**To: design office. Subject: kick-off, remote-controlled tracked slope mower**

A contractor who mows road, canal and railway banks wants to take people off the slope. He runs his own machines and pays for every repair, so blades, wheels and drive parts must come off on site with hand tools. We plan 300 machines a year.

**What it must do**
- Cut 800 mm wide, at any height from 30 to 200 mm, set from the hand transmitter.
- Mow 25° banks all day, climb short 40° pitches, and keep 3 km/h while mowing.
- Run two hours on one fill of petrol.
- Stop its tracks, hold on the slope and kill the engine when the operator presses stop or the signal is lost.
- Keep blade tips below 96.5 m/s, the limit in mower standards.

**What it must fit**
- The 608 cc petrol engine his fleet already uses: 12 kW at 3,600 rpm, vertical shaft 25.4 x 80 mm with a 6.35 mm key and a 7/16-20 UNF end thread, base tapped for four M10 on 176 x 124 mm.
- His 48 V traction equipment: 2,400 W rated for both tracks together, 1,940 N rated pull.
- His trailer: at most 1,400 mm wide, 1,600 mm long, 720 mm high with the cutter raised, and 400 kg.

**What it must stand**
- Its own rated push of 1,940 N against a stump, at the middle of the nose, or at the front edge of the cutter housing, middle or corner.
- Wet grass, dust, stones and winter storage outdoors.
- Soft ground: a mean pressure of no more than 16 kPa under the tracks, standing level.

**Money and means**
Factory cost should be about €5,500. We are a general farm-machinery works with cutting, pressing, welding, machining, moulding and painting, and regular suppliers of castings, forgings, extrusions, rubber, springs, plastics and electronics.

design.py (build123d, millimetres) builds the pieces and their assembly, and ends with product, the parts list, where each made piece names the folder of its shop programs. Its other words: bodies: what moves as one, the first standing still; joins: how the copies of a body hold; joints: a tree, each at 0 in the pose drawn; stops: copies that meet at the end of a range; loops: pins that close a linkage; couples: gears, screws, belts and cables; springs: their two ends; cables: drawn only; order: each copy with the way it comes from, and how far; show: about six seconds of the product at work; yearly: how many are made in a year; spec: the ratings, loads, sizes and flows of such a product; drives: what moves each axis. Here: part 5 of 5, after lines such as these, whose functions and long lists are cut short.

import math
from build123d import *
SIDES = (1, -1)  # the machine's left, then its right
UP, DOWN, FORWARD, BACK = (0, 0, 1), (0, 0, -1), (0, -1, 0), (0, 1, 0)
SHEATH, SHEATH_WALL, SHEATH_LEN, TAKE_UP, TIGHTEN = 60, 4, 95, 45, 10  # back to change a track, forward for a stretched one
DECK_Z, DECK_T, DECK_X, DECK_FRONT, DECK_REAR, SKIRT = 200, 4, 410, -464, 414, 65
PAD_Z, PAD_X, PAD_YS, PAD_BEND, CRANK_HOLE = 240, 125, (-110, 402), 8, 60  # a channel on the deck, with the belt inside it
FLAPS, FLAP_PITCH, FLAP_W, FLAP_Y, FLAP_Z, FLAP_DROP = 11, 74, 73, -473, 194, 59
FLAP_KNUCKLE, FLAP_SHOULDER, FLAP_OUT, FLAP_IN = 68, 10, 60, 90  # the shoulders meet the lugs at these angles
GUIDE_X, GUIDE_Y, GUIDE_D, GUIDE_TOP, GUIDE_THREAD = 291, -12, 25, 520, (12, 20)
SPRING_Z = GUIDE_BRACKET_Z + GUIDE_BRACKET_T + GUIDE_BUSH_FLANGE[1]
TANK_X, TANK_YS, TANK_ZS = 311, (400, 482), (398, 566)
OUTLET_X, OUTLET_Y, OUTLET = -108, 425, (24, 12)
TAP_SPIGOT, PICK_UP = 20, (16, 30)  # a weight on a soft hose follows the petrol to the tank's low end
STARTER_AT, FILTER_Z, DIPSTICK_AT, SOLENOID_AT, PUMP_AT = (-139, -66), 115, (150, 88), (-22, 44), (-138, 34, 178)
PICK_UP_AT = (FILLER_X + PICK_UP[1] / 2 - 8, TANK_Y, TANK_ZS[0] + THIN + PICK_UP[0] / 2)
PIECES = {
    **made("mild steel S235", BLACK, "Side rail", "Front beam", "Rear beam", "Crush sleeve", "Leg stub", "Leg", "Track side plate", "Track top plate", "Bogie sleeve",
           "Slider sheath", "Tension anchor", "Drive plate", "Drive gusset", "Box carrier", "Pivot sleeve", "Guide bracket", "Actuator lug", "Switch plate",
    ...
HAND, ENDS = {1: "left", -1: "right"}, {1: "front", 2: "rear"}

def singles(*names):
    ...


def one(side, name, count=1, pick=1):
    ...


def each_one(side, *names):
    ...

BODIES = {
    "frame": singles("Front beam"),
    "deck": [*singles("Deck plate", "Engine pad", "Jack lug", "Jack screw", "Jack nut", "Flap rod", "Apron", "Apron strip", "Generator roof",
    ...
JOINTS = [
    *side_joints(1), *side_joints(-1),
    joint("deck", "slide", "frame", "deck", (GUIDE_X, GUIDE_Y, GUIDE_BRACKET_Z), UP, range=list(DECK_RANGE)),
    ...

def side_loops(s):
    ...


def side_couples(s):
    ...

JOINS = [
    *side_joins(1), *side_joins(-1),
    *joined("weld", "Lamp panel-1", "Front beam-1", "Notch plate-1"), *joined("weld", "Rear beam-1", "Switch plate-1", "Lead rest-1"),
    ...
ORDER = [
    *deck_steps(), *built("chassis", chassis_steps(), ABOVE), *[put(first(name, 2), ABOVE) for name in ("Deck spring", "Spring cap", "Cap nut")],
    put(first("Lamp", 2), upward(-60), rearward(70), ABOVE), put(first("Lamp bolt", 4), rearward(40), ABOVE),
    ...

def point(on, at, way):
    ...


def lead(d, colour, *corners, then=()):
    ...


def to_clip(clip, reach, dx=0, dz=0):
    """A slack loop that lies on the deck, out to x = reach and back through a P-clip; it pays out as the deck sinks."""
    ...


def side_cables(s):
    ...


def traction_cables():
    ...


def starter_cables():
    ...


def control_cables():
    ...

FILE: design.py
def fuel_hoses():
    tap_z, (end_x, end_y, end_z) = TANK_ZS[0] - OUTLET[1], PICK_UP_AT
    return [
        lead(7, "#e0c040", (OUTLET_X, OUTLET_Y, tap_z + TAP_SPIGOT), (OUTLET_X, OUTLET_Y, 432), (-40, 415, 432), (30, 415, end_z), (30, 468, end_z),
             (-150, 468, end_z), (-200, end_y, end_z), (end_x + 8, end_y, end_z)),
        {"d": 11, "finish": "#8c8c90 rubber", "through": [
            *point("frame", (OUTLET_X - 26, OUTLET_Y, tap_z - 18), (-1, 0, 0)), *point("frame", (-195, 412, 378), (-1, -0.4, 0)), *point("frame", (-238, 384, 332), (-0.3, -0.2, -1)),
            *to_clip(1, -316), *point("deck", (-205, 105, 290), (0.3, -0.1, 1)), *point("deck", (-160, 100, 390), (0.5, -0.4, 1)),
            *point("deck", (PUMP_AT[0], PUMP_AT[1] + 22, PAD_Z + PUMP_AT[2]), FORWARD)]},
    ]


product = {
    "name": "Radio-controlled tracked slope mower, 800 mm cut",
    "yearly": 300,
    "pieces": PIECES,
    "bodies": BODIES,
    "joins": JOINS,
    "joints": JOINTS,
    "loops": [*side_loops(1), *side_loops(-1)],
    "couples": [*side_couples(1), *side_couples(-1),
                {"follows": "generator rotor", "drive": "cutter", "between": singles("Generator pulley", "Engine pulley"), "belt": "V-belt-1"}],
    "stops": [*[{"joint": f"{HAND[s]} take-up", "at": at, "between": each_one(s, *pair)} for s in SIDES
                for at, pair in ((-TIGHTEN, ("Tension lock nut", "Tension anchor")), (TAKE_UP, ("Fork base", "Slider sheath")))],
              *[{"joint": f"flap {k}", "at": at, "between": [f"Flap-{k}", f"Flap lug-{k}"]} for k in range(1, FLAPS + 1) for at in (-FLAP_OUT, FLAP_IN)]],
    "springs": [{"copy": one(s, "Deck spring"), "from": ["frame", [s * GUIDE_X, GUIDE_Y, SPRING_Z]], "to": ["deck", [s * GUIDE_X, GUIDE_Y, GUIDE_TOP]]} for s in SIDES],
    # Tracks: 3.82 N m x 30 x 0.78 = 89 N m at 3.5 km/h, a pull of 1940 N that climbs 28 degrees for good; 45 degrees take 124 N m, for some minutes. 5 km/h is the top speed on the level.
    "drives": [*[{"joint": f"{HAND[s]} track", "by": each_one(s, "Motor stator", "Motor rotor"), "rated": 89, "peak": 160, "speed": 870, "brake": True} for s in SIDES],
               *[{"joint": f"{HAND[s]} lift", "by": each_one(s, "Actuator housing", "Actuator ram"), "rated": 2000, "peak": 2500, "speed": 8, "brake": True}
                 for s in SIDES],
               {"joint": "cutter", "by": singles("Engine block", "Engine crankshaft"), "rated": 36, "peak": 38, "speed": 13200}],
    # Rails. 48 V, 80 A: four traction batteries in series, main fuse, shunt, one pole of the master switch, contactor, and a pair of 10 mm2 leads to each controller.
    # The generator feeds the same rail through its own fuse, 54 A at most; its regulator reads the shunt by the grey lead and holds the batteries' share to 6 A (0.3 C).
    # 12 V: starter battery, post fuse and the master switch's other pole; then the starter (10 mm2) and, through the 30 A board fuse, the relay board (4 mm2).
    # The converter charges that battery from 48 V. With the master switch off both rails are dead, the brakes are on and the ignition is earthed.
    # 5 V, 1 A: the board's step-down converter, for its microcontroller, the receiver and the throttle servo.
    # Each track motor, 30 A and 55 A peak: its controller, which draws 40 A at most, by the orange lead (3 x 6 mm2);
    # the black one beside it holds the Hall sensors' wires and the brake's pair.
    # Each lift actuator, 4 A and 12 A stalled: the board's 30 A up and down relays, by a two-core lead; its limit switches are built in. Lamps, 1.5 A each: the lamp relay.
    # Engine: one harness from the board for starter solenoid, ignition earth and throttle servo. Fans, 0.2 A each, one blowing in and one out: the board's switched 12 V.
    # Receiver: a coaxial lead to the antenna outside the steel box, a pulse lead to each controller, and its serial bus to the board.
    # Key switch and stop button lie in series in the board's stop loop, which feeds every coil; the microcontroller switches the contactor and the lift's enable relay as well.
    # When the loop opens, the transmitter's stop is thrown or the link is lost for 0.2 s, they drop, the brakes spring on and the ignition is earthed.
    # They close again only when the operator arms them from the transmitter, with the sticks at rest.
    # One of the transmitter's toggles earths the ignition alone; the tracks then run on the batteries.
    # The grey hose is the fuel's, 6 x 11. The hoses' spring clips, the leads' ring terminals with their boots, and their post screws are left undrawn
    "cables": [*side_cables(1), *side_cables(-1), *traction_cables(), *starter_cables(), *control_cables(), *fuel_hoses()],
    "order": ORDER,
    "show": [{"move": {"left lift": -45, "cutter": 720}, "seconds": 1.5},
             {"move": {"left track": 360, "right track": 360, "cutter": 2160}, "seconds": 2, "steady": True},
             {"move": {"left track": 540, "right track": 180, "cutter": 2880}, "seconds": 1, "steady": True},
             {"move": {"left lift": 45, "cutter": 3600}, "seconds": 1.5}],
    "spec": {"grams": 337000, "size": [1250, None, None], "volts": 48, "watts": 2400,
             "loads": [{"on": "Bumper tube-1", "newtons": 1940, "way": list(BACK)},
                       *[{"on": "Deck plate-1", "newtons": 1940, "way": list(BACK), "at": [x, DECK_FRONT, DECK_Z]} for x in (0, DECK_X)]]},
}
